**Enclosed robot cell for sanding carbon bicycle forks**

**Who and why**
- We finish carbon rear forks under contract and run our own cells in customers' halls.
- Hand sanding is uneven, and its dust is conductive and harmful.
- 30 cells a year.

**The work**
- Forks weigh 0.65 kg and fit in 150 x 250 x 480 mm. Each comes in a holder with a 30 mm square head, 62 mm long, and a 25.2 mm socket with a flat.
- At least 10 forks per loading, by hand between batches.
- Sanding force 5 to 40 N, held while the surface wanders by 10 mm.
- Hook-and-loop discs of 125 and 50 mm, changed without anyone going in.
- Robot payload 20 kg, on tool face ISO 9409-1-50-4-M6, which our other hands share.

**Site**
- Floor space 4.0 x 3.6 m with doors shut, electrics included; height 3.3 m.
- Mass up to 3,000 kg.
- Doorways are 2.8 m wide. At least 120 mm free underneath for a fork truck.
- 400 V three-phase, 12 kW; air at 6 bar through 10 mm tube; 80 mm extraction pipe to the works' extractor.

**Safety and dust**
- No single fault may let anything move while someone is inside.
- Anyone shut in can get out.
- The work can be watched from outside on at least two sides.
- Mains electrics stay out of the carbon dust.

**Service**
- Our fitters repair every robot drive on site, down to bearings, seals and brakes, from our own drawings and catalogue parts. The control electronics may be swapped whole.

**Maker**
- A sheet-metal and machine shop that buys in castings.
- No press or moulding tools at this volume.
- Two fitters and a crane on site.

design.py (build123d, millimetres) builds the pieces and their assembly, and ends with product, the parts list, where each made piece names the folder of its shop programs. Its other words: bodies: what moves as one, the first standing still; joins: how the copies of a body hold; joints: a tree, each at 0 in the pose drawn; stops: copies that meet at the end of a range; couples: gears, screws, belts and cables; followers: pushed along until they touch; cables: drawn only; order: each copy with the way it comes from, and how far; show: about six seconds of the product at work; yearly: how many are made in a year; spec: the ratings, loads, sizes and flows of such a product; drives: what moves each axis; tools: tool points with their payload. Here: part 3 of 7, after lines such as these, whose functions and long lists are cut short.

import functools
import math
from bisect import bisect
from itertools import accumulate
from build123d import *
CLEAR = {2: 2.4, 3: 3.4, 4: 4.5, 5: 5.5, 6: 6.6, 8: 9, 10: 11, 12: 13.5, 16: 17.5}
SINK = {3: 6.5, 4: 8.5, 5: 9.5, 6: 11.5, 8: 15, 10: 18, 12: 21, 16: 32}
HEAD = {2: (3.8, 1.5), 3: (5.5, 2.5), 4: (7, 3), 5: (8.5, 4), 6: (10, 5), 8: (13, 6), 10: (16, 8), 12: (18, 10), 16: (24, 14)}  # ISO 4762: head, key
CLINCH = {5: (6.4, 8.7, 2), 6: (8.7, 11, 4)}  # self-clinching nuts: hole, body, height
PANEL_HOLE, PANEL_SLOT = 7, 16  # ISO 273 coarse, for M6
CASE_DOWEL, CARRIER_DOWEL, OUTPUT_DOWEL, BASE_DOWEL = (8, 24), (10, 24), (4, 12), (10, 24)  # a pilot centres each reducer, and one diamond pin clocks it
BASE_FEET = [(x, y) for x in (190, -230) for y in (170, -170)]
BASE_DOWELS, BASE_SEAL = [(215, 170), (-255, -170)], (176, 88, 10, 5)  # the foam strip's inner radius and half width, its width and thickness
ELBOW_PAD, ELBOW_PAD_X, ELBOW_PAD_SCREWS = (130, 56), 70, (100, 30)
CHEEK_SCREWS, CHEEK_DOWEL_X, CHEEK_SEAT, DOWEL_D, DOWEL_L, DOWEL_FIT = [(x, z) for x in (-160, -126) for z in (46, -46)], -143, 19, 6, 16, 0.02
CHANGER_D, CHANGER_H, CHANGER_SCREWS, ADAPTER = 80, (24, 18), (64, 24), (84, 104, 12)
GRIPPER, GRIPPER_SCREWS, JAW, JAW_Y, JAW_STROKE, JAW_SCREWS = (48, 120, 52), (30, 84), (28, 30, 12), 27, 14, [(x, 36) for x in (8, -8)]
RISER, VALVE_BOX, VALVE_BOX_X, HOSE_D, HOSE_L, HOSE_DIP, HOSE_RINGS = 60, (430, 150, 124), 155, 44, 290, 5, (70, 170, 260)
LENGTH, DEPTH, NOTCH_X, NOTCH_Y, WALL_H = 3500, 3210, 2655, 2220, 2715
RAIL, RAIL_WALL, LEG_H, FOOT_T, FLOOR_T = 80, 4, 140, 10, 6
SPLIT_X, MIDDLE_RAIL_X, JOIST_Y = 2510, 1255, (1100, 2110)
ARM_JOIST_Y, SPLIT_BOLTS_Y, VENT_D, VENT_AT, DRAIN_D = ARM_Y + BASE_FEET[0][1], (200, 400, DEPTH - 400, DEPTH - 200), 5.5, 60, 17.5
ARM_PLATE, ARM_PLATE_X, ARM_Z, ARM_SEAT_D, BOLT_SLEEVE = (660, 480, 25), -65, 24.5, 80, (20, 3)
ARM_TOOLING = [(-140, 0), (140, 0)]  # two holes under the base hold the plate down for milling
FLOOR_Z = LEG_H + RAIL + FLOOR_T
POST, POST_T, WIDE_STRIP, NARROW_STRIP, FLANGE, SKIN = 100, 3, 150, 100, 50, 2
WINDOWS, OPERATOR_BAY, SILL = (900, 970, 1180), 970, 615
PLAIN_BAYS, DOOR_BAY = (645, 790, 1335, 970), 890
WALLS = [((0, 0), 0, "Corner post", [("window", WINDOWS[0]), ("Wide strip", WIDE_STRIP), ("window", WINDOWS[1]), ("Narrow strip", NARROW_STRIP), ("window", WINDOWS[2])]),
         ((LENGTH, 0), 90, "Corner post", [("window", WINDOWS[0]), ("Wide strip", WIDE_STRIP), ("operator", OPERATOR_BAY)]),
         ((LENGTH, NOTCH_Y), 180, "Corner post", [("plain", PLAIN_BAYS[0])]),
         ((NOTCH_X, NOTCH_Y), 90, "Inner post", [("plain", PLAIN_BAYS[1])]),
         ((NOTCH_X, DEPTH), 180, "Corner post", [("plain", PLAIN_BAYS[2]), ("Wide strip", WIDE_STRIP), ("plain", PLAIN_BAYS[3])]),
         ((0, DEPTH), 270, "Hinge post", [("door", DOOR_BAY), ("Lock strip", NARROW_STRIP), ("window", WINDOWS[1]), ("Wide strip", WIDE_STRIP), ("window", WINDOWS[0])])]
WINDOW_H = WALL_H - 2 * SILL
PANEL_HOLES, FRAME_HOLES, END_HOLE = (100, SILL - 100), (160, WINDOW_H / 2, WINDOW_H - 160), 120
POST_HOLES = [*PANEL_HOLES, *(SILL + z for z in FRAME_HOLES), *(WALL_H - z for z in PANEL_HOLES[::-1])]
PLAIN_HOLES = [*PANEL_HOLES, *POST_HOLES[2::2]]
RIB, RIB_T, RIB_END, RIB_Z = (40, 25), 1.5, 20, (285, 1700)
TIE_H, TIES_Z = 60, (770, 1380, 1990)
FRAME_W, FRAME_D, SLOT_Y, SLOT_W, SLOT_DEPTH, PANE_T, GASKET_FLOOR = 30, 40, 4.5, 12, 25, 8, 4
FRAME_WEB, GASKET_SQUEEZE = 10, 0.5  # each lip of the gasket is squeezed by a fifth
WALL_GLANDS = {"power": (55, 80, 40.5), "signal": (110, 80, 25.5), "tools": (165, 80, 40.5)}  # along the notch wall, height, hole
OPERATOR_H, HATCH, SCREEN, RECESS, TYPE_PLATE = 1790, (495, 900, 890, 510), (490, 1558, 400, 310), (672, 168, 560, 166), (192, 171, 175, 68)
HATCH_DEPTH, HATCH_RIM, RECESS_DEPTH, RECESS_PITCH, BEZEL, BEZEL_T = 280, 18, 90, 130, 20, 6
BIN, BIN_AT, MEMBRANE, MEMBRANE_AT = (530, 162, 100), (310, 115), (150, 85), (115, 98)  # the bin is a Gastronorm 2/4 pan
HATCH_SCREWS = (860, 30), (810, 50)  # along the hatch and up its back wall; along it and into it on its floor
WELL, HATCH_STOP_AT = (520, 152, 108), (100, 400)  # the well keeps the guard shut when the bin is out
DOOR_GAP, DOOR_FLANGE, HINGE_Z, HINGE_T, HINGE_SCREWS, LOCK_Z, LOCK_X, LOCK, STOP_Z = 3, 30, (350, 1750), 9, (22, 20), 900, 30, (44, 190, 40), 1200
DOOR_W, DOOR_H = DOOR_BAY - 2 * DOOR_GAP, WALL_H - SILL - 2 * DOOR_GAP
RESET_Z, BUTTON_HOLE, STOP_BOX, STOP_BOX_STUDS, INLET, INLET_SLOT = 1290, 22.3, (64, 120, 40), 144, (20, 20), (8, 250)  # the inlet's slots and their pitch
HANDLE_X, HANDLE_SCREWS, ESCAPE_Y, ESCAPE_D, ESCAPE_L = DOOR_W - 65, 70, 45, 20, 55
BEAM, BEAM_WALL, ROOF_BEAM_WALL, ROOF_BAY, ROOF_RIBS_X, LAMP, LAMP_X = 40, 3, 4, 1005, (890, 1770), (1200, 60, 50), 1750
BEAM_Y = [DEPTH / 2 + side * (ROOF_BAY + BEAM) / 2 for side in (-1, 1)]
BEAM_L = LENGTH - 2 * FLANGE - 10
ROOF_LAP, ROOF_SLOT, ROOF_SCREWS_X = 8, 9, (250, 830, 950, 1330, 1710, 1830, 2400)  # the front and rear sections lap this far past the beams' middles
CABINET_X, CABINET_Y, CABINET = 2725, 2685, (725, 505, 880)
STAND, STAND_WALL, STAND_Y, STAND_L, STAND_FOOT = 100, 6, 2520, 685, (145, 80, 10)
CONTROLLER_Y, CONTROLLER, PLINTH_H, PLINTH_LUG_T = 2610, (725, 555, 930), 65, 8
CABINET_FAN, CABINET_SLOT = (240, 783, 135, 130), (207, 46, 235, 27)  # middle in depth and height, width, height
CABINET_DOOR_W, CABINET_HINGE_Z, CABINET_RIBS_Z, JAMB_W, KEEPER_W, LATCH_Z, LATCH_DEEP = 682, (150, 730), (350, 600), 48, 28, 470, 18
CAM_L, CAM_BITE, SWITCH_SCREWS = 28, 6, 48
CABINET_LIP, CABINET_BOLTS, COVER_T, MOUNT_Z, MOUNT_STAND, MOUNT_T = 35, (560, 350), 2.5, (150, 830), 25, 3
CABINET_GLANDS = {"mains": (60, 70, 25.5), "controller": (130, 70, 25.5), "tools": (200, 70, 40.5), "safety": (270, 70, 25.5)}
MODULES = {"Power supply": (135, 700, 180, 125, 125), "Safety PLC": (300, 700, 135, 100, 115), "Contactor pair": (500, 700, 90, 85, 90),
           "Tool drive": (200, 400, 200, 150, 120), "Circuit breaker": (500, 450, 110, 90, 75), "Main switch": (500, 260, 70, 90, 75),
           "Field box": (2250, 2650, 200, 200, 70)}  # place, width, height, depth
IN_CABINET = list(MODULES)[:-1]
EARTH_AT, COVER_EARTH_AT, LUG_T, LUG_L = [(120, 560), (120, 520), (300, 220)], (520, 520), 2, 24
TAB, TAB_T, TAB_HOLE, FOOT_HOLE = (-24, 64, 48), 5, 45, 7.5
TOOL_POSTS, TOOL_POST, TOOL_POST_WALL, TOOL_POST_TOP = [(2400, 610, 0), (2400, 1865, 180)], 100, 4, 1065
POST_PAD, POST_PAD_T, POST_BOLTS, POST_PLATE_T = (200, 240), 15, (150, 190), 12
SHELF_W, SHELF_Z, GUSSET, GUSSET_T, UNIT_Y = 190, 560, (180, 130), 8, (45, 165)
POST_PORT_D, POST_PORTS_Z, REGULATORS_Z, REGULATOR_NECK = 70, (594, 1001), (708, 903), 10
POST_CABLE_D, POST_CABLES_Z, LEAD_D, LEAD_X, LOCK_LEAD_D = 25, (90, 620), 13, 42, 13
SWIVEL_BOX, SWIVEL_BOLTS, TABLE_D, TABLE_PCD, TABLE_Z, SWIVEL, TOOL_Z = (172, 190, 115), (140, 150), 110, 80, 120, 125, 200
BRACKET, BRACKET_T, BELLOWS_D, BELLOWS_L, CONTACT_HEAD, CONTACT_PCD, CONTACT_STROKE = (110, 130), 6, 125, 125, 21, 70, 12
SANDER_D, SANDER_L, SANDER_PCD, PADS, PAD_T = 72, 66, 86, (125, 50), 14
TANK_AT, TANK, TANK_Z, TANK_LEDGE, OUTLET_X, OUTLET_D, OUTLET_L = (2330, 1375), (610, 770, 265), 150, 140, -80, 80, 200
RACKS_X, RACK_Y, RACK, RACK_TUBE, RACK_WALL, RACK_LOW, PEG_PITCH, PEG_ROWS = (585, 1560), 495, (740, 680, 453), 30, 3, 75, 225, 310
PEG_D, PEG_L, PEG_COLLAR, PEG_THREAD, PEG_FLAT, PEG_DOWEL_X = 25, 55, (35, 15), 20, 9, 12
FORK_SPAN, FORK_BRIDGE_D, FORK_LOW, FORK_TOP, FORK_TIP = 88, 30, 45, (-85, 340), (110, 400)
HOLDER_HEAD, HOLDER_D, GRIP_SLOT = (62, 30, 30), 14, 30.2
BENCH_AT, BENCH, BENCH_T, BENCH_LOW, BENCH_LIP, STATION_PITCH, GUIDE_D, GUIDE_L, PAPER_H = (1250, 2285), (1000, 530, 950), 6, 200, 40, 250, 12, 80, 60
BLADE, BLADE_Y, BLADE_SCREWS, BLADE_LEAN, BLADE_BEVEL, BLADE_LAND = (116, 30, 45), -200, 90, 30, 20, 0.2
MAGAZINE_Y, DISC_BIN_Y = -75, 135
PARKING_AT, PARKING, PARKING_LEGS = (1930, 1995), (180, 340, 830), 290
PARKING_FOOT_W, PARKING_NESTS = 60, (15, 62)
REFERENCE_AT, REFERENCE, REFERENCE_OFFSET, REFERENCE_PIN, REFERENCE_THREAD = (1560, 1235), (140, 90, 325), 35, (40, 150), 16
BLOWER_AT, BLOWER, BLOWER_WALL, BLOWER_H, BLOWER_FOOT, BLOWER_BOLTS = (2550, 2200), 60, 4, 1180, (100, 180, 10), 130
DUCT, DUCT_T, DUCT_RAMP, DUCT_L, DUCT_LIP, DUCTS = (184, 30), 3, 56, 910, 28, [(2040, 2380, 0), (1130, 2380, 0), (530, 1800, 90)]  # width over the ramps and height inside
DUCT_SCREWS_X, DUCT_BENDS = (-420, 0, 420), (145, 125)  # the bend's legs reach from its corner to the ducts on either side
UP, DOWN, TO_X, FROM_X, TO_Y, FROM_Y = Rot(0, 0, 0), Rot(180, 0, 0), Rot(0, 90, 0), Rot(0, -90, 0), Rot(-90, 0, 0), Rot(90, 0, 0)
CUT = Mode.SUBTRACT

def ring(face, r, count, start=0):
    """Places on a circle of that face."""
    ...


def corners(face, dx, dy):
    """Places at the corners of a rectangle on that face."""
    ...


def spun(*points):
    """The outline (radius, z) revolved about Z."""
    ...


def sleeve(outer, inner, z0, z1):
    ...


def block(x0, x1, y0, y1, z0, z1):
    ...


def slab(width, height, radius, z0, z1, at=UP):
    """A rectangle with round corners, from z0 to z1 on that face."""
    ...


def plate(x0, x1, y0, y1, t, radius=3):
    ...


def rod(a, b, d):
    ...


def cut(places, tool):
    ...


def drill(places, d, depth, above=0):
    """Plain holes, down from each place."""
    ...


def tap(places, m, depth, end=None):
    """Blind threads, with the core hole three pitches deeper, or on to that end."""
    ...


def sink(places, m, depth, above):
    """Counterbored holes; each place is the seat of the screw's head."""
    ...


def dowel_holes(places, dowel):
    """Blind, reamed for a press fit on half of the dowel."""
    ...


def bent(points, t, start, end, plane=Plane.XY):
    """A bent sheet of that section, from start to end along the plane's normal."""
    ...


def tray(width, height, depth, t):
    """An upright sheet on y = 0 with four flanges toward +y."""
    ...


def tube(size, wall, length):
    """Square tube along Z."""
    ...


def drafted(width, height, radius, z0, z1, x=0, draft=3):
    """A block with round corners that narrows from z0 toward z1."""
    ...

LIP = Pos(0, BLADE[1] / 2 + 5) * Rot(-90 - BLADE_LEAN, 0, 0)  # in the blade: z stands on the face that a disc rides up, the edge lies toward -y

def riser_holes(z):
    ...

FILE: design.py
def make_valve_box():
    """Its origin lies on the riser."""
    (length, width, high), middle = VALVE_BOX, Pos(VALVE_BOX_X - ELBOW_PAD_X, 0)
    with BuildPart() as box:
        add(slab(length, width, 24, 0, high, middle))
        fillet(box.faces().sort_by(Axis.Z)[-1].edges(), 14)
        add([slab(length - 120, 12, 5, -3, 5, middle * Pos(0, side * width / 2, z) * (TO_Y if side > 0 else FROM_Y)) for side in (1, -1) for z in (30, 62)])
        add(HOSE_MOUTH * sleeve(HOSE_D + 22, 0, -30, 0))
        sink(riser_holes(8), 6, 8, high)
    return box.part


HOSE_MOUTH = Pos(VALVE_BOX_X - ELBOW_PAD_X + VALVE_BOX[0] / 2 + 12, 0, VALVE_BOX[2] / 2) * Rot(0, 90 + HOSE_DIP, 0)


def make_dress_hose():
    r = HOSE_D / 2
    with BuildPart() as hose:
        add(spun((r - 7, HOSE_L), (r - 7, 0), *[(r - 4 * (k % 2), 5 * k) for k in range(HOSE_L // 5 + 1)]))
        add([Pos(0, 0, z) * spun((r - 6, -15), (r + 4, -15), (r + 12, -6), (r + 12, 6), (r + 4, 15), (r - 6, 15)) for z in HOSE_RINGS])
    return hose.part


def make_fork():
    """Rear fork: two stay triangles between two pivot bridges. Its holder ties both pivots, and has a square head and a socket with a flat, whose mouth is the origin."""
    low = Vector(0, 0, FORK_LOW)
    top, tip = low + Vector(0, *FORK_TOP), low + Vector(0, *FORK_TIP)
    with BuildPart() as fork:
        add(sleeve(PEG_D + 12, 0, 0, PEG_L + 10))
        add([rod(p - Vector(FORK_SPAN / 2 + 16, 0, 0), p + Vector(FORK_SPAN / 2 + 16, 0, 0), d) for p, d in ((low, FORK_BRIDGE_D + 6), (top, FORK_BRIDGE_D - 2))])
        for side in (Vector(FORK_SPAN / 2, 0, 0), Vector(-FORK_SPAN / 2, 0, 0)):
            add(rod(tip + side - Vector(12, 0, 0), tip + side + Vector(12, 0, 0), 34))
            add([rod(a + side, b + side, d) for a, b, d in ((low, tip, 22), (top, tip, 18), (low, top, 25))])
        add(rod(tip - Vector(FORK_SPAN, 0, 0), tip + Vector(FORK_SPAN, 0, 0), 12), mode=CUT)
        neck = top - Vector(0, 0, 35)
        add([Pos(top) * Box(*HOLDER_HEAD, mode=Mode.PRIVATE), rod(top, neck - Vector(0, 0, 6), HOLDER_D), rod(neck, low, HOLDER_D - 1)])
        add(sleeve(PEG_D + 0.2, 0, 0, PEG_L + 2) - block(PEG_FLAT + 0.1, PEG_D, -PEG_D, PEG_D, 0, PEG_L + 2), mode=CUT)
    return fork.part


# ---------------------------------------------------------------- layout
FLOOR = Pos(0, 0, FLOOR_Z)


def wall_parts():
    """Each post, strip and bay with its width and its place: x along the wall, y inward, z up from the floor."""
    for start, heading, post, parts in WALLS:
        wall = FLOOR * Pos(*start) * Rot(0, 0, heading)
        yield post, POST, wall
        for (kind, width), x in zip(parts, accumulate((w for _, w in parts), initial=POST)):
            yield kind, width, wall * Pos(x, 0)


def feet(dx, dy, inward=True):
    """Places of foot tabs at the corners of a stand."""
    return [Pos(sx * dx / 2, sy * dy / 2) * Rot(0, 0, 180 * ((sx > 0) == inward)) for sx in (1, -1) for sy in (1, -1)]


def end_holes(width, z, face=UP):
    return [Pos(x, FLANGE / 2, z) * face for x in (END_HOLE, width - END_HOLE)]


def side_holes(width, heights, t):
    return [[Pos(x, FLANGE / 2, z) * face for z in heights] for x, face in ((t, TO_X), (width - t, FROM_X))]


def duct_holes(z):
    return [Pos(x, side * (DUCT[0] + DUCT_LIP) / 2, z) for x in DUCT_SCREWS_X for side in (1, -1)]


def bend_holes(side, z):
    """In one leg of the duct's bend; side is that of its outer lip."""
    y = (DUCT[0] + DUCT_LIP) / 2
    return [Pos(70, side * y, z)] + [Pos(125, -y, z)] * (side > 0)


def blower_holes(z):
    return [Pos(0, side * BLOWER_BOLTS / 2, z) for side in (1, -1)]


def module_holes(name, z):
    return [Pos(0, side * (MODULES[name][3] / 2 + 10), z) for side in (1, -1)]


FIELD_PLACE = FLOOR * Pos(*MODULES["Field box"][:2])
BAYS = [(kind, width, place) for kind, width, place in wall_parts() if kind.islower()]
RACK_PLACES, TANK_PLACE, BENCH_PLACE = [FLOOR * Pos(x, RACK_Y) for x in RACKS_X], FLOOR * Pos(*TANK_AT), FLOOR * Pos(*BENCH_AT)
PARKING_PLACE, BLOWER_PLACE, DUCT_PLACES = FLOOR * Pos(*PARKING_AT), FLOOR * Pos(*BLOWER_AT), [FLOOR * Pos(x, y) * Rot(0, 0, turn) for x, y, turn in DUCTS]
BENDS = {side: FLOOR * Pos(DUCTS[2][0], DUCTS[0][1]) * Rot(0, 0, turn) for side, turn in ((1, 0), (-1, -90))}
REFERENCE_PLACE = FLOOR * Pos(*REFERENCE_AT)
REFERENCE_SOLE = REFERENCE_PLACE * Pos(-REFERENCE_OFFSET, 0)
STAND_PLACE = FLOOR * Pos(CABINET_X + CABINET[0] / 2, STAND_Y + STAND_L / 2)
RACK_FEET, BENCH_FEET = feet(RACK[0] - RACK_TUBE, RACK[1] - RACK_TUBE), feet(BENCH[0] - BEAM, BENCH[1] - BEAM)
TANK_FEET, PARKING_FEET = feet(TANK[0] - BEAM - 20, TANK[1] - BEAM - 20, False), [Pos(0, side * PARKING_LEGS / 2) * Rot(0, 0, 90) for side in (1, -1)]
STAND_FEET, STAND_HOLE = feet(CABINET[0] - STAND, STAND_L - STAND_FOOT[1], False), Pos(STAND / 2 + 25, 0)
TABS = [at * foot for at, group in [*((r, RACK_FEET) for r in RACK_PLACES), (TANK_PLACE, TANK_FEET), (BENCH_PLACE, BENCH_FEET)] for foot in group]
FLOOR_EARTH = FIELD_PLACE * Pos(-180, 80)
# every screw that goes into the floor, with its thread
FIXINGS = ([(at * p, 6) for kind, width, at in BAYS if kind != "door" for p in end_holes(width, 0)] + [(at * p, 6) for at in DUCT_PLACES for p in duct_holes(0)] + [(at * p, 6) for side, at in BENDS.items() for p in bend_holes(side, 0)]
           + [(p * Pos(TAB_HOLE, 0), 6) for p in TABS] + [(STAND_PLACE * p * STAND_HOLE, 6) for p in STAND_FEET]
           + [(at * p, 6) for at in (BLOWER_PLACE, REFERENCE_SOLE, *(PARKING_PLACE * foot for foot in PARKING_FEET)) for p in blower_holes(0)] + [(FIELD_PLACE * p, 5) for p in module_holes("Field box", 0)] + [(FLOOR_EARTH, 6)])
RAIL_Z, CROSS_X = LEG_H + RAIL / 2, (RAIL / 2, MIDDLE_RAIL_X, SPLIT_X - RAIL / 2, SPLIT_X + RAIL / 2, LENGTH - RAIL / 2)
RAILS = {f"{side} {part}rail": (Pos(x0, y, RAIL_Z) * TO_X, x1 - x0) for side, y in (("Front", RAIL / 2), ("Rear", DEPTH - RAIL / 2)) for part, x0, x1 in (("", 0, SPLIT_X), ("end ", SPLIT_X, LENGTH))}
RAILS |= {f"{name} rail": (Pos(x, RAIL, RAIL_Z) * TO_Y, DEPTH - 2 * RAIL) for name, x in zip(("Left", "Middle", "Main split", "End split", "Operator"), CROSS_X)}
FLOORS = {"Front floor": (0, SPLIT_X, 0, JOIST_Y[0]), "Middle floor": (0, SPLIT_X, *JOIST_Y), "Rear floor": (0, SPLIT_X, JOIST_Y[1], DEPTH),
          "Operator floor": (SPLIT_X, LENGTH, 0, JOIST_Y[1]), "Notch floor": (SPLIT_X, LENGTH, JOIST_Y[1], DEPTH)}
ROOF_SEAMS, ROOF_SCREWS = (BEAM_Y[0] + ROOF_LAP, BEAM_Y[1] - ROOF_LAP), [Pos(x, y, SKIN) for x in ROOF_SCREWS_X for y in BEAM_Y]
ROOFS = {"Front roof": (0, NOTCH_X, 0, ROOF_SEAMS[0]), "Middle roof": (0, NOTCH_X, *ROOF_SEAMS), "Rear roof": (0, NOTCH_X, ROOF_SEAMS[1], DEPTH), "Operator roof": (NOTCH_X, LENGTH, 0, NOTCH_Y)}
ROOF_STUDS = [at * p for _, width, at in BAYS for p in end_holes(width, WALL_H + SKIN, DOWN)]


def within(place, x0, x1, y0, y1):
    return x0 < place.position.X < x1 and y0 < place.position.Y < y1


def over_rail(place, name):
    frame, length = RAILS[name]
    local = (frame.inverse() * Pos(place.position.X, place.position.Y, RAIL_Z)).position
    return 0 < local.Z < length and math.hypot(local.X, local.Y) < RAIL / 2


# ---------------------------------------------------------------- skid
def make_tube(size, wall, length, vent=False):
    with BuildPart() as bar:
        add(tube(size, wall, length))
        if vent:
            drill([Pos(size / 2, 0, VENT_AT) * TO_X], VENT_D, wall)
    return bar.part


def split_bolts(x):
    return [Pos(x, y, RAIL_Z) * TO_X for y in SPLIT_BOLTS_Y]


def make_rail(name):
    frame, length = RAILS[name]
    with BuildPart() as rail:
        add(tube(RAIL, RAIL_WALL, length))
        for place, m in FIXINGS:
            drill([frame.inverse() * place * Pos(0, 0, -FLOOR_T)] * over_rail(place, name), m + 3, RAIL_WALL)  # room for the screw's tip
        if "split" in name:
            drill([frame.inverse() * p for p in split_bolts(SPLIT_X + RAIL)], BOLT_SLEEVE[0] + 0.25, 2 * RAIL)
        elif length > SPLIT_X:
            drill([Pos(0, RAIL / 2, VENT_AT) * TO_Y], VENT_D, RAIL_WALL)
    return rail.part


def make_bolt_sleeve():
    with BuildPart() as spacer:
        add(sleeve(BOLT_SLEEVE[0], BOLT_SLEEVE[0] - 2 * BOLT_SLEEVE[1], -RAIL, 0))
    return spacer.part


def make_joist():
    return make_tube(RAIL, RAIL_WALL, CROSS_X[1] - CROSS_X[0] - RAIL, True)


def make_end_joist():
    return make_tube(RAIL, RAIL_WALL, CROSS_X[4] - CROSS_X[3] - RAIL, True)


def make_leg():
    return make_tube(RAIL, RAIL_WALL, LEG_H - FOOT_T)


def make_foot_plate():
    with BuildPart() as foot:
        add(slab(RAIL, RAIL, 2 * RAIL_WALL, 0, FOOT_T))
        drill([Pos(0, 0, FOOT_T)], DRAIN_D, FOOT_T)
    return foot.part


def make_floor(name):
    with BuildPart() as floor:
        add(block(*FLOORS[name], -FLOOR_T, 0))
        for place, m in FIXINGS:
            drill([FLOOR.inverse() * place] * within(place, *FLOORS[name]), m, FLOOR_T)
        outlet = Pos(TANK_AT[0] + OUTLET_X, TANK_AT[1])
        drill([outlet] * within(outlet, *FLOORS[name]), OUTLET_D + 4, FLOOR_T)
    return floor.part


def arm_plate_blank():
    with BuildPart() as pad:
        add(slab(*ARM_PLATE[:2], 20, 0, ARM_PLATE[2], Pos(ARM_PLATE_X, 0)))
    return pad.part


def make_arm_plate():
    """The base's feet stand on four milled seats."""
    with BuildPart() as pad:
        add(arm_plate_blank())
        drill([Pos(x, y, ARM_Z) for x, y in BASE_FEET], ARM_SEAT_D, 0, 1)
        drill([Pos(x, y, ARM_Z) for x, y in BASE_FEET], 16, ARM_Z)
        drill([Pos(x, y, ARM_PLATE[2]) for x, y in ARM_TOOLING], CLEAR[6], ARM_PLATE[2])
        drill([Pos(x, y, ARM_Z) for x, y in BASE_DOWELS], BASE_DOWEL[0] - DOWEL_FIT, ARM_Z)
    return pad.part


# ---------------------------------------------------------------- walls
def hinge_holes(side, y, heights=HINGE_Z):
    """In a doorway; side -1 is the post's leaf."""
    return [Pos(DOOR_GAP / 2 + side * HINGE_SCREWS[0], y, z + dz) * FROM_Y for z in heights for dz in (HINGE_SCREWS[1], -HINGE_SCREWS[1])]


def lock_holes(z):
    return [Pos(0, side * (LOCK[1] / 2 - 15), z) for side in (1, -1)]


LOCK_FACE, STOP_FACE, HANDLE_FACE = Pos(LOCK_X, 0, LOCK_Z) * FROM_Y, Pos(NARROW_STRIP / 2, 0, STOP_Z) * FROM_Y, Pos(HANDLE_X, 0, LOCK_Z - DOOR_GAP) * FROM_Y


RESET_FACE, STOP_BOX_FACE = Pos(NARROW_STRIP / 2, 0, RESET_Z) * FROM_Y, Pos(NARROW_STRIP / 2, POST_T, STOP_Z) * TO_Y


def stop_box_holes(z):
    return [Pos(0, side * STOP_BOX_STUDS / 2, z) for side in (1, -1)]


def make_corner_post():
    with BuildPart() as post:
        add(bent([(FLANGE, POST), (0, POST), (0, 0), (POST, 0), (POST, FLANGE)], POST_T, 0, WALL_H))
        drill([p for z in POST_HOLES for p in (Pos(POST, FLANGE / 2, z) * TO_X, Pos(FLANGE / 2, POST, z) * TO_Y)], CLINCH[6][0], POST_T)
    return post.part


def make_hinge_post():
    with BuildPart() as post:
        add(make_corner_post())
        drill([Pos(POST, 0) * p for p in hinge_holes(-1, 0)], CLINCH[6][0], POST_T)
    return post.part


def make_inner_post():
    with BuildPart() as post:
        add(bent([(-FLANGE, -POST), (POST, -POST), (POST, FLANGE)], POST_T, 0, WALL_H))
        drill([p for z in PLAIN_HOLES for p in (Pos(POST, FLANGE / 2, z) * TO_X, Pos(-FLANGE / 2, -POST, z) * FROM_Y)], CLINCH[6][0], POST_T)
    return post.part


def make_strip(width):
    with BuildPart() as strip:
        add(bent([(0, FLANGE), (0, 0), (width, 0), (width, FLANGE)], POST_T, 0, WALL_H))
        drill(sum(side_holes(width, POST_HOLES, POST_T), []), CLINCH[6][0], POST_T)
    return strip.part


def make_strip_tie():
    return make_flat(WIDE_STRIP - 2 * POST_T, TIE_H, POST_T, 1)


def make_narrow_strip():
    with BuildPart() as strip:
        add(make_strip(NARROW_STRIP))
        drill([STOP_BOX_FACE * p for p in stop_box_holes(0)], 6, POST_T)
    return strip.part


def make_lock_strip():
    with BuildPart() as strip:
        add(make_strip(NARROW_STRIP))
        drill([LOCK_FACE * p for p in lock_holes(0)], CLINCH[6][0], POST_T)
        drill([LOCK_FACE * Pos(0, ESCAPE_Y)], ESCAPE_D + 2, POST_T)
        drill([LOCK_FACE], LOCK_LEAD_D, POST_T)
        drill([STOP_FACE, RESET_FACE], BUTTON_HOLE, POST_T)
    return strip.part


def panel(width, height, holes, sole=True, crown=True):
    with BuildPart() as sheet:
        add(tray(width, height, FLANGE, SKIN))
        drill(sum(side_holes(width, holes, SKIN), []) + end_holes(width, SKIN) * sole, PANEL_HOLE, SKIN)
        if crown:  # slots take up the run of the wall under the roof's studs
            with BuildSketch(Plane.XY.offset(height)):
                with Locations(*[p.position for p in end_holes(width, 0)]):
                    SlotOverall(PANEL_SLOT, PANEL_HOLE)
            extrude(amount=-SKIN, mode=CUT)
    return sheet.part


def make_short_panel(width):
    """Under and over each window, and at the foot of each plain bay."""
    with BuildPart() as wall:
        add(panel(width, SILL, PANEL_HOLES))
        for x, z, hole in WALL_GLANDS.values() if width == PLAIN_BAYS[1] else ():
            drill([Pos(x, 0, z) * FROM_Y], hole, SKIN)
    return wall.part


INLET_FACE = Pos(DOOR_BAY / 2, SKIN, SILL / 2) * TO_Y


def make_door_header():
    """Its slots let in the air that the extractor draws"""
    with BuildPart() as header:
        add(panel(DOOR_BAY, SILL, PANEL_HOLES, sole=False))
        with BuildSketch(Plane(INLET_FACE)):
            with GridLocations(INLET[1], 0, INLET[0], 1):
                SlotOverall(*INLET_SLOT[::-1], rotation=90)
        extrude(amount=-SKIN, mode=CUT)
    return header.part


def make_tall_panel(width):
    return panel(width, WALL_H - SILL, [z - SILL for z in POST_HOLES[2::2]])


def make_stiffener(width):
    """For a bay of that width; it lies along x with its web on y = 0."""
    with BuildPart() as rib:
        add(bent([(RIB[1], RIB[0] / 2), (0, RIB[0] / 2), (0, -RIB[0] / 2), (RIB[1], -RIB[0] / 2)], RIB_T, RIB_END - width / 2, width / 2 - RIB_END, Plane.YZ))
    return rib.part


def handle_holes(z):
    return [Pos(side * HANDLE_SCREWS / 2, 0, z) * DOWN for side in (1, -1)]

def make_door():
    with BuildPart() as door:
        add(tray(DOOR_W, DOOR_H, DOOR_FLANGE, SKIN))
        drill([Pos(-DOOR_GAP, 0, -DOOR_GAP) * p for p in hinge_holes(1, 0)] + [HANDLE_FACE * p for p in handle_holes(-SKIN)], CLEAR[6], SKIN)
    return door.part


def make_hinge_leaf(side):
    """About its pin; side -1 is the fixed leaf, which carries the pin."""
    with BuildPart() as leaf:
        add(block(*sorted((side * 8.5, side * 33)), 0, HINGE_T, -35, 35))
        for z0, z1 in [(-15, 15)] if side > 0 else [(-35, -15.1), (15.1, 35)]:
            add([sleeve(16, 0, z0, z1), block(*sorted((0, side * 9)), 0, 7, z0, z1)])
        add(sleeve(8 + 0.1 * (side > 0), 0, -20, 20), mode=CUT if side > 0 else Mode.ADD)
        sink([Pos(side * HINGE_SCREWS[0], HINGE_T - 5, z) * FROM_Y for z in (HINGE_SCREWS[1], -HINGE_SCREWS[1])], 6, 5, 5)
    return leaf.part


def make_guard_lock():
    with BuildPart() as lock:
        add([slab(*LOCK[:2], 5, 0, LOCK[2]), Pos(0, ESCAPE_Y) * sleeve(ESCAPE_D, 0, -ESCAPE_L, 0)])  # the plunger frees the door from inside
        add(Pos(0, -52) * sleeve(16, 0, LOCK[2] - 1, LOCK[2] + 3))  # a key frees it from outside
        sink(lock_holes(10), 6, 10, LOCK[2])
    return lock.part


def make_door_handle():
    """Its tongue lies on the guard lock when the door is shut."""
    reach, top = DOOR_W + DOOR_GAP - HANDLE_X + LOCK_X + 10, LOCK[2]
    with BuildPart() as handle:
        add([slab(110, 100, 8, 0, top + 6), block(0, reach, -25, 25, top, top + 6), sleeve(24, 0, top, top + 40), slab(24, 130, 10, top + 36, top + 54)])
        drill(handle_holes(0), 6, 12)
    return handle.part


def make_stop_button():
    with BuildPart() as button:
        add(spun((0, -47), (10.9, -47), (10.9, 0), (15, 0), (15, 11), (9, 11), (9, 20), (20, 20), (20, 30), (13, 38), (0, 39)))
    return button.part


def make_stop_box():
    """Emergency stop, and the button by which the last person inside says that the cell is clear."""
    width, high, deep = STOP_BOX
    with BuildPart() as box:
        add([slab(width, high, 6, 0, deep), slab(24, STOP_BOX_STUDS + 18, 4, 0, 3), Pos(0, 30) * sleeve(24, 0, deep, deep + 8)])
        add(Pos(0, -25, deep) * spun((0, 0), (9, 0), (9, 9), (20, 9), (20, 19), (13, 27), (0, 28)))
        drill(stop_box_holes(3), CLEAR[6], 3)
    return box.part


# ---------------------------------------------------------------- windows
FRAME_OUTLINE = [(0, 0), (12, 0), (12, 2), (18, 2), (18, 0), (FRAME_W, 0), (FRAME_W, SLOT_Y), (FRAME_W - SLOT_DEPTH, SLOT_Y), (FRAME_W - SLOT_DEPTH, SLOT_Y + SLOT_W), (FRAME_W, SLOT_Y + SLOT_W), (FRAME_W, FRAME_D), (0, FRAME_D)]
FRAME_CHAMBERS = [[(FRAME_WEB, 19), (FRAME_W - 3, 19), (FRAME_W - 3, FRAME_D - 3), (FRAME_WEB, FRAME_D - 3)]]


def frame_length(length):
    """A mitred length of the window profile along Z; x runs from the bay's edge toward the pane."""
    with BuildPart() as bar:
        with BuildSketch():
            Polygon(*FRAME_OUTLINE, align=None)
            for chamber in FRAME_CHAMBERS:
                Polygon(*chamber, align=None, mode=CUT)
        extrude(amount=length)
        split(bisect_by=Plane((0, 0, 0), z_dir=(-1, 0, 1)))
        split(bisect_by=Plane((0, 0, length), z_dir=(-1, 0, -1)))
    return bar.part


def make_frame_upright():
    with BuildPart() as bar:
        add(frame_length(WINDOW_H))
        sink(side_holes(0, FRAME_HOLES, FRAME_WEB)[0], 6, FRAME_WEB, FRAME_W)
    return bar.part


def make_hole_cap():
    with BuildPart() as cap:
        add(spun((0, -3), (SINK[6] / 2 + 0.04, -3), (SINK[6] / 2 + 0.04, 0), (7, 0), (7, 2), (4, 5), (0, 5)))
    return cap.part


def make_frame_bar(width):
    with BuildPart() as bar:
        add(frame_length(width))
        drill([Pos(0, FLANGE / 2, z) * FROM_X for z in (END_HOLE, width - END_HOLE)], 6, 12)
    return bar.part


def glazing(width, edge, t):
    """A sheet about the window's middle that stands back by edge from the bay."""
    return block(edge - width / 2, width / 2 - edge, edge - WINDOW_H / 2, WINDOW_H / 2 - edge, -t / 2, t / 2)


def make_pane(width):
    with BuildPart() as pane:
        add(glazing(width, FRAME_W - SLOT_DEPTH + GASKET_FLOOR, PANE_T))
    return pane.part


def make_gasket(width):
    with BuildPart() as gasket:
        add(glazing(width, FRAME_W - SLOT_DEPTH, SLOT_W))
        add([glazing(width, FRAME_W - SLOT_DEPTH + GASKET_FLOOR, PANE_T - 2 * GASKET_SQUEEZE), glazing(width, FRAME_W, SLOT_W)], mode=CUT)
    return gasket.part


# ---------------------------------------------------------------- operator bay
def on_wall(item):
    return Pos(item[0], 0, item[1]) * FROM_Y


def bezel_holes(item, z):
    return corners(Pos(0, 0, z) * DOWN, item[2] - BEZEL, item[3] - BEZEL)


def bezel_opening(face, item):
    add(slab(item[2] - 2 * BEZEL + 2, item[3] - 2 * BEZEL + 2, 3, -SKIN, 0, face), mode=CUT)
    drill([face * p for p in bezel_holes(item, -SKIN)], CLEAR[4], SKIN)


def make_bezel_unit(item, deep, louvres=0):
    """A screen or a filter fan, screwed from behind."""
    with BuildPart() as unit:
        add([slab(*item[2:], 3, 0, BEZEL_T), slab(item[2] - 2 * BEZEL, item[3] - 2 * BEZEL, 4, -deep, 0)])
        cut([Pos(0, 12 * (k - (louvres - 1) / 2), BEZEL_T) for k in range(louvres)], slab(item[2] - 2 * BEZEL, 6, 2, -3, 0))
        drill(bezel_holes(item, 0), 4, BEZEL_T - 1)
    return unit.part


def make_operator_panel():
    with BuildPart() as wall:
        add(panel(OPERATOR_BAY, OPERATOR_H, POST_HOLES[1:4:2], crown=False))
        add([slab(*item[2:], 2, -SKIN, 0, on_wall(item)) for item in (HATCH, RECESS)], mode=CUT)
        bezel_opening(on_wall(SCREEN), SCREEN)
    return wall.part


HEADER_HOLES = [z - OPERATOR_H for z in POST_HOLES[4::2]]


def make_operator_header():
    return panel(OPERATOR_BAY, WALL_H - OPERATOR_H, HEADER_HOLES, sole=False)


HATCH_SCREW_FACES = [Pos(HATCH_SCREWS[0][0], HATCH_DEPTH - SKIN, HATCH_SCREWS[0][1]) * FROM_Y, Pos(*HATCH_SCREWS[1])]


def bin_hole(face, t):
    add(slab(BIN[0] - 22, BIN[1] - 22, 20, -t, 0, face), mode=CUT)


def make_bin_well():
    return tray(*WELL, SKIN)


def make_hatch_liner():
    """Its origin is the hatch's near lower corner, behind the panel."""
    with BuildPart() as liner:
        add(bent([(0, -SKIN), (HATCH_DEPTH, -SKIN), (HATCH_DEPTH, HATCH[3] + SKIN), (0, HATCH[3] + SKIN)], SKIN, 0, HATCH[2], Plane.YZ))
        bin_hole(Pos(*BIN_AT), SKIN)
        drill(HATCH_SCREW_FACES, CLEAR[6], SKIN)
    return liner.part


def hatch_side_blank():
    return plate(0, HATCH_DEPTH + 4, -SKIN - 4, HATCH[3] + SKIN + 4, SKIN, 1)


def make_hatch_side():
    with BuildPart() as side:
        add(hatch_side_blank())
        drill([Pos(*HATCH_STOP_AT, SKIN)], BUTTON_HOLE, SKIN)
    return side.part


def make_hatch_port_side():
    with BuildPart() as side:
        add(hatch_side_blank())
        add(slab(MEMBRANE[0] - 30, MEMBRANE[1] - 30, 8, 0, SKIN, Pos(*MEMBRANE_AT)), mode=CUT)
    return side.part


def make_hatch_frame():
    with BuildPart() as frame:
        add(slab(HATCH[2] + 2 * HATCH_RIM, HATCH[3] + 2 * HATCH_RIM, 3, 0, SKIN))
        add(slab(*HATCH[2:], 2, 0, SKIN), mode=CUT)
    return frame.part


def make_waste_bin():
    with BuildPart() as pan:
        add([slab(*BIN[:2], 28, 0, 2), drafted(BIN[0] - 24, BIN[1] - 24, 22, 0, -BIN[2])])
        add(drafted(BIN[0] - 28, BIN[1] - 28, 20, 2, 2 - BIN[2]), mode=CUT)
    return pan.part


def recess_holes(y):
    return [Pos(RECESS[2] / 2 + SKIN + RECESS_PITCH * (k - 1.5), y, RECESS[3] / 2 + SKIN) * TO_Y for k in range(4)]


def make_recess_liner():
    with BuildPart() as liner:
        add(tray(RECESS[2] + 2 * SKIN, RECESS[3] + 2 * SKIN, RECESS_DEPTH, SKIN))
        drill(recess_holes(SKIN), 16.5, SKIN)
    return liner.part


def make_flat(width, height, t, radius):
    with BuildPart() as flat:
        add(slab(width, height, radius, 0, t))
    return flat.part


def make_type_plate():
    return make_flat(*TYPE_PLATE[2:], SKIN, 3)


# ---------------------------------------------------------------- roof
def make_roof(name):
    with BuildPart() as roof:
        add(block(*ROOFS[name], 0, SKIN))
        if name == "Operator roof":
            add(block(NOTCH_X, NOTCH_X + POST, NOTCH_Y, NOTCH_Y + POST, 0, SKIN))
        drill([Pos(p.position.X, p.position.Y, SKIN) for p in ROOF_STUDS if within(p, *ROOFS[name])], 6, SKIN)
        if slots := [(p.position.X, p.position.Y) for p in ROOF_SCREWS if within(p, *ROOFS[name])]:
            with BuildSketch():
                with Locations(*slots):
                    SlotOverall(ROOF_SLOT, CLEAR[5])
            extrude(amount=SKIN, mode=CUT)
    return roof.part


def lamp_holes(z):
    return [Pos(0, side * (LAMP[0] / 2 + 12), z) for side in (1, -1)]


LAMP_FACE = Pos(BEAM / 2, 0, LAMP_X - (LENGTH - BEAM_L) / 2) * TO_X * Rot(0, 0, 90)


def make_roof_beam():
    with BuildPart() as beam:
        add(tube(BEAM, ROOF_BEAM_WALL, BEAM_L))
        drill([LAMP_FACE * p for p in lamp_holes(0)], 4, ROOF_BEAM_WALL)
        drill([Pos(-BEAM / 2, 0, x - (LENGTH - BEAM_L) / 2) * FROM_X for x in ROOF_SCREWS_X], 5, ROOF_BEAM_WALL)
    return beam.part


def make_roof_rib():
    return make_tube(BEAM, BEAM_WALL, ROOF_BAY, True)


def make_lamp():
    with BuildPart() as lamp:
        add(slab(LAMP[1], LAMP[0], 8, 0, LAMP[2]))
        fillet(lamp.faces().sort_by(Axis.Z)[-1].edges(), 7)
        add(slab(24, LAMP[0] + 48, 6, 0, 3))
        cut(lamp_holes(0), slab(CLEAR[4], 9, 2, 0, 3))
    return lamp.part


# ---------------------------------------------------------------- cabinets
def make_stand_foot():
    with BuildPart() as foot:
        add(plate(-STAND / 2, STAND_FOOT[0] - STAND / 2, -STAND_FOOT[1] / 2, STAND_FOOT[1] / 2, STAND_FOOT[2], 5))
        drill([STAND_HOLE * Pos(0, 0, STAND_FOOT[2])], FOOT_HOLE, STAND_FOOT[2])
    return foot.part


LUGS_Y = (-22, CONTROLLER[1] + 22)


def controller_lugs(z):
    return [Pos(x, y, z) for x in (STAND / 2, CONTROLLER[0] - STAND / 2) for y in LUGS_Y]


def make_stand_rail():
    with BuildPart() as rail:
        add(tube(STAND, STAND_WALL, STAND_L))
        drill([Pos(0, -STAND / 2, CONTROLLER_Y - STAND_Y + y) * FROM_Y for y in LUGS_Y], 6, STAND_WALL)
    return rail.part


def make_stand_bar():
    return make_tube(STAND, STAND_WALL, CABINET[0] - 2 * STAND, True)


def cabinet_bolts(z):
    return corners(Pos(CABINET[0] / 2, CABINET[1] / 2 - 12, z), *CABINET_BOLTS)


CABINET_ON_CONTROLLER = Pos(0, CABINET_Y - CONTROLLER_Y, CONTROLLER[2])


def make_controller():
    width, depth, high = CONTROLLER
    with BuildPart() as body:
        add([block(0, width, 0, depth, PLINTH_H, high), block(10, width - 10, -58, 0, 93, 452)])  # with the fan cover
        add([block(width - 2, width, 158, 162, PLINTH_H, high), block(width - 2, width, 0, 158, 600, 603), block(width - 2, width, 162, depth, high - 30, high - 27)], mode=CUT)
        drill([CABINET_ON_CONTROLLER * p for p in cabinet_bolts(0)], 8, 18)
    return body.part


def make_controller_plinth():
    width, depth, _ = CONTROLLER
    with BuildPart() as plinth:
        add(block(6, width - 6, 0, depth, 0, PLINTH_H))
        add([slab(50, 76, 5, 0, PLINTH_LUG_T, p * Pos(0, math.copysign(22, -p.position.Y))) for p in controller_lugs(0)])
        add(block(width - 20, width, 60, 150, 14, 50), mode=CUT)
        drill(controller_lugs(PLINTH_LUG_T), FOOT_HOLE, PLINTH_LUG_T)
    return plinth.part


def make_controller_filter():
    with BuildPart() as mat:
        add(slab(420, 386, 10, 0, 30, Pos(CONTROLLER[0] - 225, 0, 718) * FROM_Y))
        add(slab(380, 346, 4, 26, 30, Pos(CONTROLLER[0] - 225, 0, 718) * FROM_Y), mode=CUT)
        drill([Pos(CONTROLLER[0] - 15, -10, z) * TO_X for z in (845, 710)], 9, 3)  # its catches
    return mat.part


def make_controller_duct():
    with BuildPart() as duct:
        add(block(CONTROLLER[0], CONTROLLER[0] + 40, 330, 440, PLINTH_H + 15, CONTROLLER[2] - 35))
    return duct.part


def make_controller_socket():
    with BuildPart() as socket:
        add(slab(60, 180, 8, 0, 40, Pos(CONTROLLER[0] - 35, CONTROLLER[1], 180) * TO_Y))
    return socket.part


def make_cabinet_shell():
    width, depth, high = CABINET
    with BuildPart() as shell:
        add(bent([(depth, high - CABINET_LIP), (depth, high), (0, high), (0, 0), (depth, 0), (depth, CABINET_LIP)], SKIN, SKIN, width - SKIN, Plane.YZ))
        drill(cabinet_bolts(SKIN), CLEAR[8], SKIN)
        for x, z, hole in CABINET_GLANDS.values():
            drill([Pos(x, 0, z) * FROM_Y], hole, SKIN)
    return shell.part


def make_cabinet_side():
    with BuildPart() as side:
        add(plate(0, CABINET[1], 0, CABINET[2], SKIN, 2 * SKIN))
    return side.part


def make_cabinet_vent_side():
    with BuildPart() as side:
        add(make_cabinet_side())
        bezel_opening(Pos(*CABINET_FAN[:2], SKIN), CABINET_FAN)
        add(slab(*CABINET_SLOT[2:], 2, 0, SKIN, Pos(*CABINET_SLOT[:2])), mode=CUT)
    return side.part


SWITCH_FACE = Pos(MODULES["Main switch"][0], CABINET[1] + COVER_T, MODULES["Main switch"][1]) * TO_Y
CABINET_DOORWAY = Pos(CABINET_DOOR_W + DOOR_GAP, CABINET[1] + COVER_T) * Rot(0, 0, 180)
LATCH_FACE = Pos(SKIN + KEEPER_W + CAM_L - CAM_BITE, CABINET[1] + COVER_T, LATCH_Z) * TO_Y * Rot(0, 0, 180)
EARTH_FACES, COVER_EARTH = [Pos(x, SKIN + MOUNT_STAND, z) * TO_Y for x, z in EARTH_AT], Pos(COVER_EARTH_AT[0], CABINET[1], COVER_EARTH_AT[1]) * FROM_Y


def make_earth_lug():
    """Ring terminal on its toothed washer."""
    with BuildPart() as lug:
        add([sleeve(13, 6.4, 0, LUG_T), block(5, 14, -2, 2, 0, LUG_T), rod((12, 0, 3.5), (LUG_L, 0, 3.5), 6)])
    return lug.part


def switch_holes(z):
    return [Pos(side * SWITCH_SCREWS / 2, 0, z) for side in (1, -1)]


def make_cabinet_cover():
    """The cabinet's door."""
    with BuildPart() as cover:
        add(slab(CABINET_DOOR_W, CABINET[2], 4, 0, COVER_T, Pos(CABINET_DOOR_W / 2, CABINET[1], CABINET[2] / 2) * TO_Y))
        drill([SWITCH_FACE, LATCH_FACE], BUTTON_HOLE, COVER_T)
        drill([SWITCH_FACE * p for p in switch_holes(0)], 4, COVER_T)
        drill([COVER_EARTH] + [CABINET_DOORWAY * p for p in hinge_holes(1, 0, CABINET_HINGE_Z)], CLEAR[6], COVER_T)
    return cover.part


def cabinet_upright(x, width):
    """Stands between the shell's lips, flush with them."""
    return block(x, x + width, CABINET[1] - SKIN, CABINET[1], CABINET_LIP, CABINET[2] - CABINET_LIP)


def make_cabinet_jamb():
    with BuildPart() as jamb:
        add(cabinet_upright(CABINET[0] - SKIN - JAMB_W, JAMB_W))
        drill([CABINET_DOORWAY * p for p in hinge_holes(-1, COVER_T, CABINET_HINGE_Z)], CLINCH[6][0], SKIN)
    return jamb.part


def make_cabinet_keeper():
    with BuildPart() as keeper:
        add(cabinet_upright(SKIN, KEEPER_W))
    return keeper.part


def make_hinge_pad():
    with BuildPart() as pad:
        add(slab(22, 70, 3, 0, COVER_T))
        drill([Pos(0, side * HINGE_SCREWS[1], COVER_T) for side in (1, -1)], CLEAR[6], COVER_T)
    return pad.part


def make_latch_housing():
    with BuildPart() as housing:
        add([sleeve(28, 12.06, 0, 4), sleeve(BUTTON_HOLE - 0.5, 12.06, -LATCH_DEEP, 0)])
        add(sleeve(16.06, 0, -6.03, -2.97), mode=CUT)
    return housing.part


def make_latch_insert():
    with BuildPart() as insert:
        add([sleeve(12, 0, -LATCH_DEEP - 0.1, 0), sleeve(16, 0, -6, -3), slab(7, 7, 1, 0, 4)])
    return insert.part


def make_latch_cam():
    back = -LATCH_DEEP - 0.1
    with BuildPart() as cam:
        add([Pos(0, 0, back - 3) * plate(-8, CAM_L, -8, 8, 3), block(CAM_L - 8, CAM_L, -5, 5, back, -COVER_T - SKIN)])
    return cam.part


def make_main_switch():
    """Its shaft reaches the handle in the door."""
    with BuildPart() as switch:
        add([make_module("Main switch"), slab(6, 6, 0.5, 0, CABINET[1] - SKIN - MOUNT_STAND - 4)])
    return switch.part


def make_switch_handle():
    with BuildPart() as handle:
        add([slab(64, 64, 5, 0, 4), slab(14, 48, 5, 4, 15), sleeve(BUTTON_HOLE - 0.5, 12, -12, 0)])
        drill(switch_holes(4), CLEAR[4], 4)
    return handle.part


def module_face(name):
    return Pos(MODULES[name][0], SKIN + MOUNT_STAND, MODULES[name][1]) * TO_Y


def make_mounting_plate():
    front = SKIN + MOUNT_STAND
    with BuildPart() as mount:
        add(bent([(SKIN, MOUNT_Z[0]), (front, MOUNT_Z[0]), (front, MOUNT_Z[1]), (SKIN, MOUNT_Z[1])], MOUNT_T, 40, CABINET[0] - 80, Plane.YZ))
        drill([module_face(name) * p for name in IN_CABINET for p in module_holes(name, 0)], CLINCH[5][0], MOUNT_T)
        drill(EARTH_FACES, CLINCH[6][0], MOUNT_T)
    return mount.part


def make_module(name):
    width, high, deep = MODULES[name][2:]
    with BuildPart() as module:
        add([slab(width, high, 3, 0, deep - 12), slab(width, high / 2, 3, 0, deep), slab(24, high + 36, 4, 0, 3)])
        drill([Pos(10 * (k - (width // 10 - 3) / 2), side * 0.38 * high, deep - 12) for k in range(width // 10 - 2) for side in (1, -1)], 5.5, 5)  # terminals
        drill(module_holes(name, 3), CLEAR[5], 3)
    return module.part


# ---------------------------------------------------------------- tool posts
POST_Z = POST_PAD_T + POST_PLATE_T


def post_plate(t, hole):
    with BuildPart() as pad:
        add(slab(*POST_PAD, 10, 0, t))
        drill(corners(Pos(0, 0, t), *POST_BOLTS), hole, t)
    return pad.part


def make_post_pad():
    return post_plate(POST_PAD_T, 12)


def make_post_foot():
    return post_plate(POST_PLATE_T, CLEAR[12])


def regulator_faces(side):
    return [Pos(side * TOOL_POST / 2, 0, z - POST_Z) * (TO_X if side > 0 else FROM_X) for z in REGULATORS_Z]


def make_tool_post():
    with BuildPart() as post:
        add(tube(TOOL_POST, TOOL_POST_WALL, TOOL_POST_TOP - POST_Z))
        drill([Pos(0, -TOOL_POST / 2, z - POST_Z) * FROM_Y for z in POST_PORTS_Z], POST_PORT_D, TOOL_POST_WALL)
        drill([Pos(0, TOOL_POST / 2, z - POST_Z) * TO_Y for z in POST_CABLES_Z], POST_CABLE_D, TOOL_POST_WALL)
        drill(regulator_faces(1) + regulator_faces(-1), 20, TOOL_POST_WALL)  # M20 x 1.5; on both sides, as the two posts face each other
    return post.part


def unit_plate(y0, y):
    with BuildPart() as shelf:
        add(plate(-SHELF_W / 2, SHELF_W / 2, y0, y + SWIVEL_BOX[1] / 2 + 10, POST_PLATE_T, 6))
        drill(corners(Pos(0, y, POST_PLATE_T), *SWIVEL_BOLTS), CLEAR[8], POST_PLATE_T)
    return shelf.part


def make_post_top():
    with BuildPart() as top:
        add(unit_plate(-TOOL_POST / 2 - 10, UNIT_Y[0]))
        drill([Pos(0, 0, POST_PLATE_T)], POST_CABLE_D, POST_PLATE_T)
    return top.part


def make_post_shelf():
    return unit_plate(TOOL_POST / 2, UNIT_Y[1])


def make_post_gusset():
    with BuildPart() as gusset:
        with BuildSketch():
            Polygon((12, 0), (0, -12), (0, -GUSSET[1]), (15, -GUSSET[1]), (GUSSET[0], -15), (GUSSET[0], 0), align=None)
        extrude(amount=GUSSET_T / 2, both=True)
    return gusset.part


def make_regulator():
    with BuildPart() as regulator:
        add([sleeve(20, 0, -REGULATOR_NECK, 0), slab(46, 46, 6, 0, 26), sleeve(24, 0, 26, 40), slab(16, 62, 7, 40, 58), slab(62, 16, 7, 40, 58)])
    return regulator.part


def make_swivel_box():
    high = SWIVEL_BOX[2]
    with BuildPart() as box:
        add(slab(*SWIVEL_BOX[:2], 5, 0, high))
        add([sleeve(TABLE_D + 0.1, 0, high - 10, high), sleeve(TABLE_D + 20.1, 0, high - 25.05, high - 9.95)], mode=CUT)
        add([Pos(SWIVEL_BOX[0] / 2, y, 35) * TO_X * sleeve(24, 12, 0, 8) for y in (0, 40)])  # sockets
        drill(corners(DOWN, *SWIVEL_BOLTS), 8, 18)
    return box.part


def table_holes(z):
    return ring(Pos(0, 0, TABLE_Z + z), TABLE_PCD / 2, 4, 45)


def make_swivel_table():
    high = SWIVEL_BOX[2]
    with BuildPart() as table:
        add([sleeve(TABLE_D, 0, high - 10, TABLE_Z), sleeve(TABLE_D + 20, 0, high - 25, high - 10)])
        drill(table_holes(0), 6, 13)
    return table.part


CONTACT = Pos(0, BRACKET_T - BRACKET[1] / 2, TOOL_Z) * TO_Y
CONTACT_END = CONTACT_HEAD + BELLOWS_L + CONTACT_STROKE / 2 + 11
PAD_Z = SANDER_L + 6


def contact_holes(z):
    return ring(Pos(0, 0, z) * DOWN, CONTACT_PCD / 2, 4, 45)


def make_tool_bracket():
    back, front = -BRACKET[1] / 2, BRACKET[1] / 2
    with BuildPart() as bracket:
        add(bent([(back, TOOL_Z + 50), (back, TABLE_Z), (front, TABLE_Z)], BRACKET_T, -BRACKET[0] / 2, BRACKET[0] / 2, Plane.YZ))
        drill(table_holes(BRACKET_T) + [CONTACT * p for p in contact_holes(-BRACKET_T)], CLEAR[6], BRACKET_T)
        drill([Pos(side * LEAD_X, 0, TABLE_Z + BRACKET_T) for side in (1, -1)], LEAD_D, BRACKET_T)
    return bracket.part


def make_contact_body():
    r, end = BELLOWS_D / 2, CONTACT_HEAD + BELLOWS_L
    with BuildPart() as body:
        add(spun((0, 0), (48, 0), (48, CONTACT_HEAD), *[(r - 8 * (1 - k % 2), CONTACT_HEAD + BELLOWS_L * k / 16) for k in range(17)], (0, end)))
        add([sleeve(30.06, 0, 60, end), sleeve(50.06, 0, 60 - CONTACT_STROKE / 2, 90 + CONTACT_STROKE / 2)], mode=CUT)
        drill(contact_holes(0), 6, 13)
    return body.part


def sander_holes(z):
    return ring(Pos(0, 0, z), SANDER_PCD / 2, 4, 45)


def make_contact_plate():
    with BuildPart() as piston:
        add([sleeve(50, 0, 60, 90), sleeve(30, 0, 90, CONTACT_END), sleeve(100, 0, CONTACT_END - 10, CONTACT_END)])
        drill(sander_holes(CONTACT_END), 5, 10)
    return piston.part


def make_sander_body():
    r = SANDER_D / 2
    with BuildPart() as body:
        add(spun((0, 0), (50, 0), (50, 6), (r, 6), (r, SANDER_L - 20), (r - 4, SANDER_L - 14), (r - 4, SANDER_L), (10.03, SANDER_L), (10.03, SANDER_L - 11.95), (24.1, SANDER_L - 11.95), (24.1, 13.95), (0, 13.95)))
        drill(sander_holes(6), CLEAR[5], 6)
    return body.part


def make_sander_spindle():
    with BuildPart() as spindle:
        add([sleeve(48, 0, 14, SANDER_L - 12), sleeve(20, 0, SANDER_L - 12, PAD_Z)])
        drill([Pos(0, 0, PAD_Z)], 7.94, 13)  # 5/16-24
    return spindle.part


def make_pad(d):
    with BuildPart() as pad:
        add(spun((0, -10), (3.97, -10), (3.97, 0), (d / 2 - 8, 0), (d / 2, PAD_T - 3), (d / 2, PAD_T), (0, PAD_T)))
    return pad.part


def make_disc(d, high):
    with BuildPart() as paper:
        add(sleeve(d, 0, 0, high))
    return paper.part


# ---------------------------------------------------------------- tank, racks, paper changer, blow-off stand
def make_foot_tab():
    with BuildPart() as tab:
        add(plate(*TAB[:2], -TAB[2] / 2, TAB[2] / 2, TAB_T, 5))
        drill([Pos(TAB_HOLE, 0, TAB_T)], FOOT_HOLE, TAB_T)
        drill([Pos(0, 0, TAB_T)], VENT_D, TAB_T)
    return tab.part


def make_tank_shell():
    x, y, high = TANK[0] / 2, TANK[1] / 2 - SKIN, TANK[2]
    with BuildPart() as shell:
        add(bent([(30 - x, high), (-x, high), (-x, 0), (x, 0), (x, high), (x - TANK_LEDGE, high)], SKIN, -y, y, Plane.XZ))
        drill([Pos(OUTLET_X, 0, SKIN)], OUTLET_D - 4, SKIN)
    return shell.part


def make_tank_end():
    return make_flat(TANK[0], TANK[2], SKIN, 2 * SKIN)


def make_tank_leg():
    return make_tube(BEAM, BEAM_WALL, TANK_Z - TAB_T)


def make_tank_outlet():
    with BuildPart() as pipe:
        add(sleeve(OUTLET_D, OUTLET_D - 4, 0, OUTLET_L))
    return pipe.part


def make_rack_post():
    return make_tube(RACK_TUBE, RACK_WALL, RACK[2] - TAB_T)


def make_rack_side_rail():
    return make_tube(RACK_TUBE, RACK_WALL, RACK[1] - 2 * RACK_TUBE, True)


def make_rack_cross_rail():
    return make_tube(RACK_TUBE, RACK_WALL, RACK[0] - 2 * RACK_TUBE, True)


def make_peg_bar():
    length = RACK[0] - 2 * RACK_TUBE
    with BuildPart() as bar:
        add(tube(RACK_TUBE, RACK_WALL, length))
        sink([Pos(RACK_WALL - RACK_TUBE / 2, 0, length / 2 + k * PEG_PITCH) * TO_X for k in (-1, 0, 1)], 8, RACK_WALL, RACK_TUBE)
        drill([Pos(-RACK_TUBE / 2, 0, length / 2 + k * PEG_PITCH + PEG_DOWEL_X) * FROM_X for k in (-1, 0, 1)], OUTPUT_DOWEL[0] + 0.2, RACK_WALL)
    return bar.part


def make_peg():
    r, (collar, high) = PEG_D / 2, PEG_COLLAR
    with BuildPart() as peg:
        add(spun((0, 0), (collar / 2 - 1.5, 0), (collar / 2 - 0.5, 1), (collar / 2 - 0.5, high), (r, high), (r, high + PEG_L - 8), (r - 4, high + PEG_L), (0, high + PEG_L)))
        add(block(PEG_FLAT, PEG_D, -PEG_D, PEG_D, high, high + PEG_L), mode=CUT)  # keeps the fork's head where the arm looks for it
        tap([DOWN], 8, PEG_THREAD)
        dowel_holes([Pos(PEG_DOWEL_X, 0) * DOWN], OUTPUT_DOWEL)
    return peg.part


def make_bench_leg():
    return make_tube(BEAM, BEAM_WALL, BENCH[2] - TAB_T)


def make_bench_long_rail():
    return make_tube(BEAM, BEAM_WALL, BENCH[0] - 2 * BEAM, True)


def make_bench_short_rail():
    return make_tube(BEAM, BEAM_WALL, BENCH[1] - 2 * BEAM, True)


STATIONS = [Pos(STATION_PITCH * (k - 1.5), 0, BENCH_T) for k in range(4)]
MAGAZINE, DISC_BIN = Pos(0, MAGAZINE_Y), Pos(0, DISC_BIN_Y, BENCH_T)
STACKS = [d for d in PADS for _ in range(2)]
GUIDES = [station * p for station, d in zip(STATIONS, STACKS) for p in ring(MAGAZINE, (d + GUIDE_D) / 2 + 0.5, 3, 90)]
NOZZLE_SEAT = Pos(0, -(BENCH[1] + BENCH_LIP) / 2, -BENCH_T) * DOWN


def blade_holes(z):
    return [Pos(side * BLADE_SCREWS / 2, 0, z) for side in (1, -1)]


def make_bench_top():
    with BuildPart() as top:
        add(plate(-BENCH[0] / 2 - 5, BENCH[0] / 2 + 5, -BENCH[1] / 2 - BENCH_LIP, BENCH[1] / 2 + 5, BENCH_T, 8))
        drill(GUIDES, CLEAR[6], BENCH_T)
        drill([s * Pos(0, BLADE_Y) * p for s in STATIONS for p in blade_holes(0)], 6, BENCH_T)
        drill([s * NOZZLE_SEAT for s in STATIONS], 8, BENCH_T)
        bin_hole(DISC_BIN, BENCH_T)
    return top.part


def make_guide_rod():
    with BuildPart() as guide:
        add(sleeve(GUIDE_D, 0, 0, GUIDE_L))
        tap([DOWN], 6, 13)
    return guide.part


LIP_L = BLADE[2] / math.cos(math.radians(BLADE_LEAN))


def peel_blank():
    half, back, high = BLADE[0] / 2, LIP.position.Y, BLADE[2]
    with BuildPart() as blade:
        add(bent([(-BLADE[1] / 2, 0), (back, 0), (back + high * math.tan(math.radians(BLADE_LEAN)), high)], RIB_T, -half, half, Plane.YZ))
        drill(blade_holes(RIB_T), CLEAR[6], RIB_T)
    return blade.part


def make_peel_blade():
    """On the paper hand its edge lifts a worn disc's rim off the pad; on the bench it wipes off a second disc that clings to a fresh one."""
    with BuildPart() as blade:
        add(peel_blank())
        add(LIP * Pos(0, -LIP_L, BLADE_LAND - RIB_T) * Rot(BLADE_BEVEL, 0, 0) * block(-BLADE[0], BLADE[0], -2, 8, 0, 3), mode=CUT)
    return blade.part


def make_parking_leg():
    return make_tube(BEAM, BEAM_WALL, PARKING[2] - BLOWER_FOOT[2], True)


NESTS = [Pos(PARKING_NESTS[0], side * PARKING_NESTS[1]) for side in (1, -1)]


def make_parking_plate():
    """A hand slides into its slot and drops with its four screw heads into the notches."""
    head = HEAD[6][0] + 1
    with BuildPart() as top:
        add(slab(*PARKING[:2], 8, 0, BENCH_T))
        cut(NESTS, plate(-GRIPPER[1] / 2 - 2, PARKING[0], -GRIPPER[0] / 2 - 1, GRIPPER[0] / 2 + 1, BENCH_T))
        cut(NESTS, slab(CHANGER_SCREWS[1] + head, CHANGER_SCREWS[0] + head, 3, 0, BENCH_T))
    return top.part
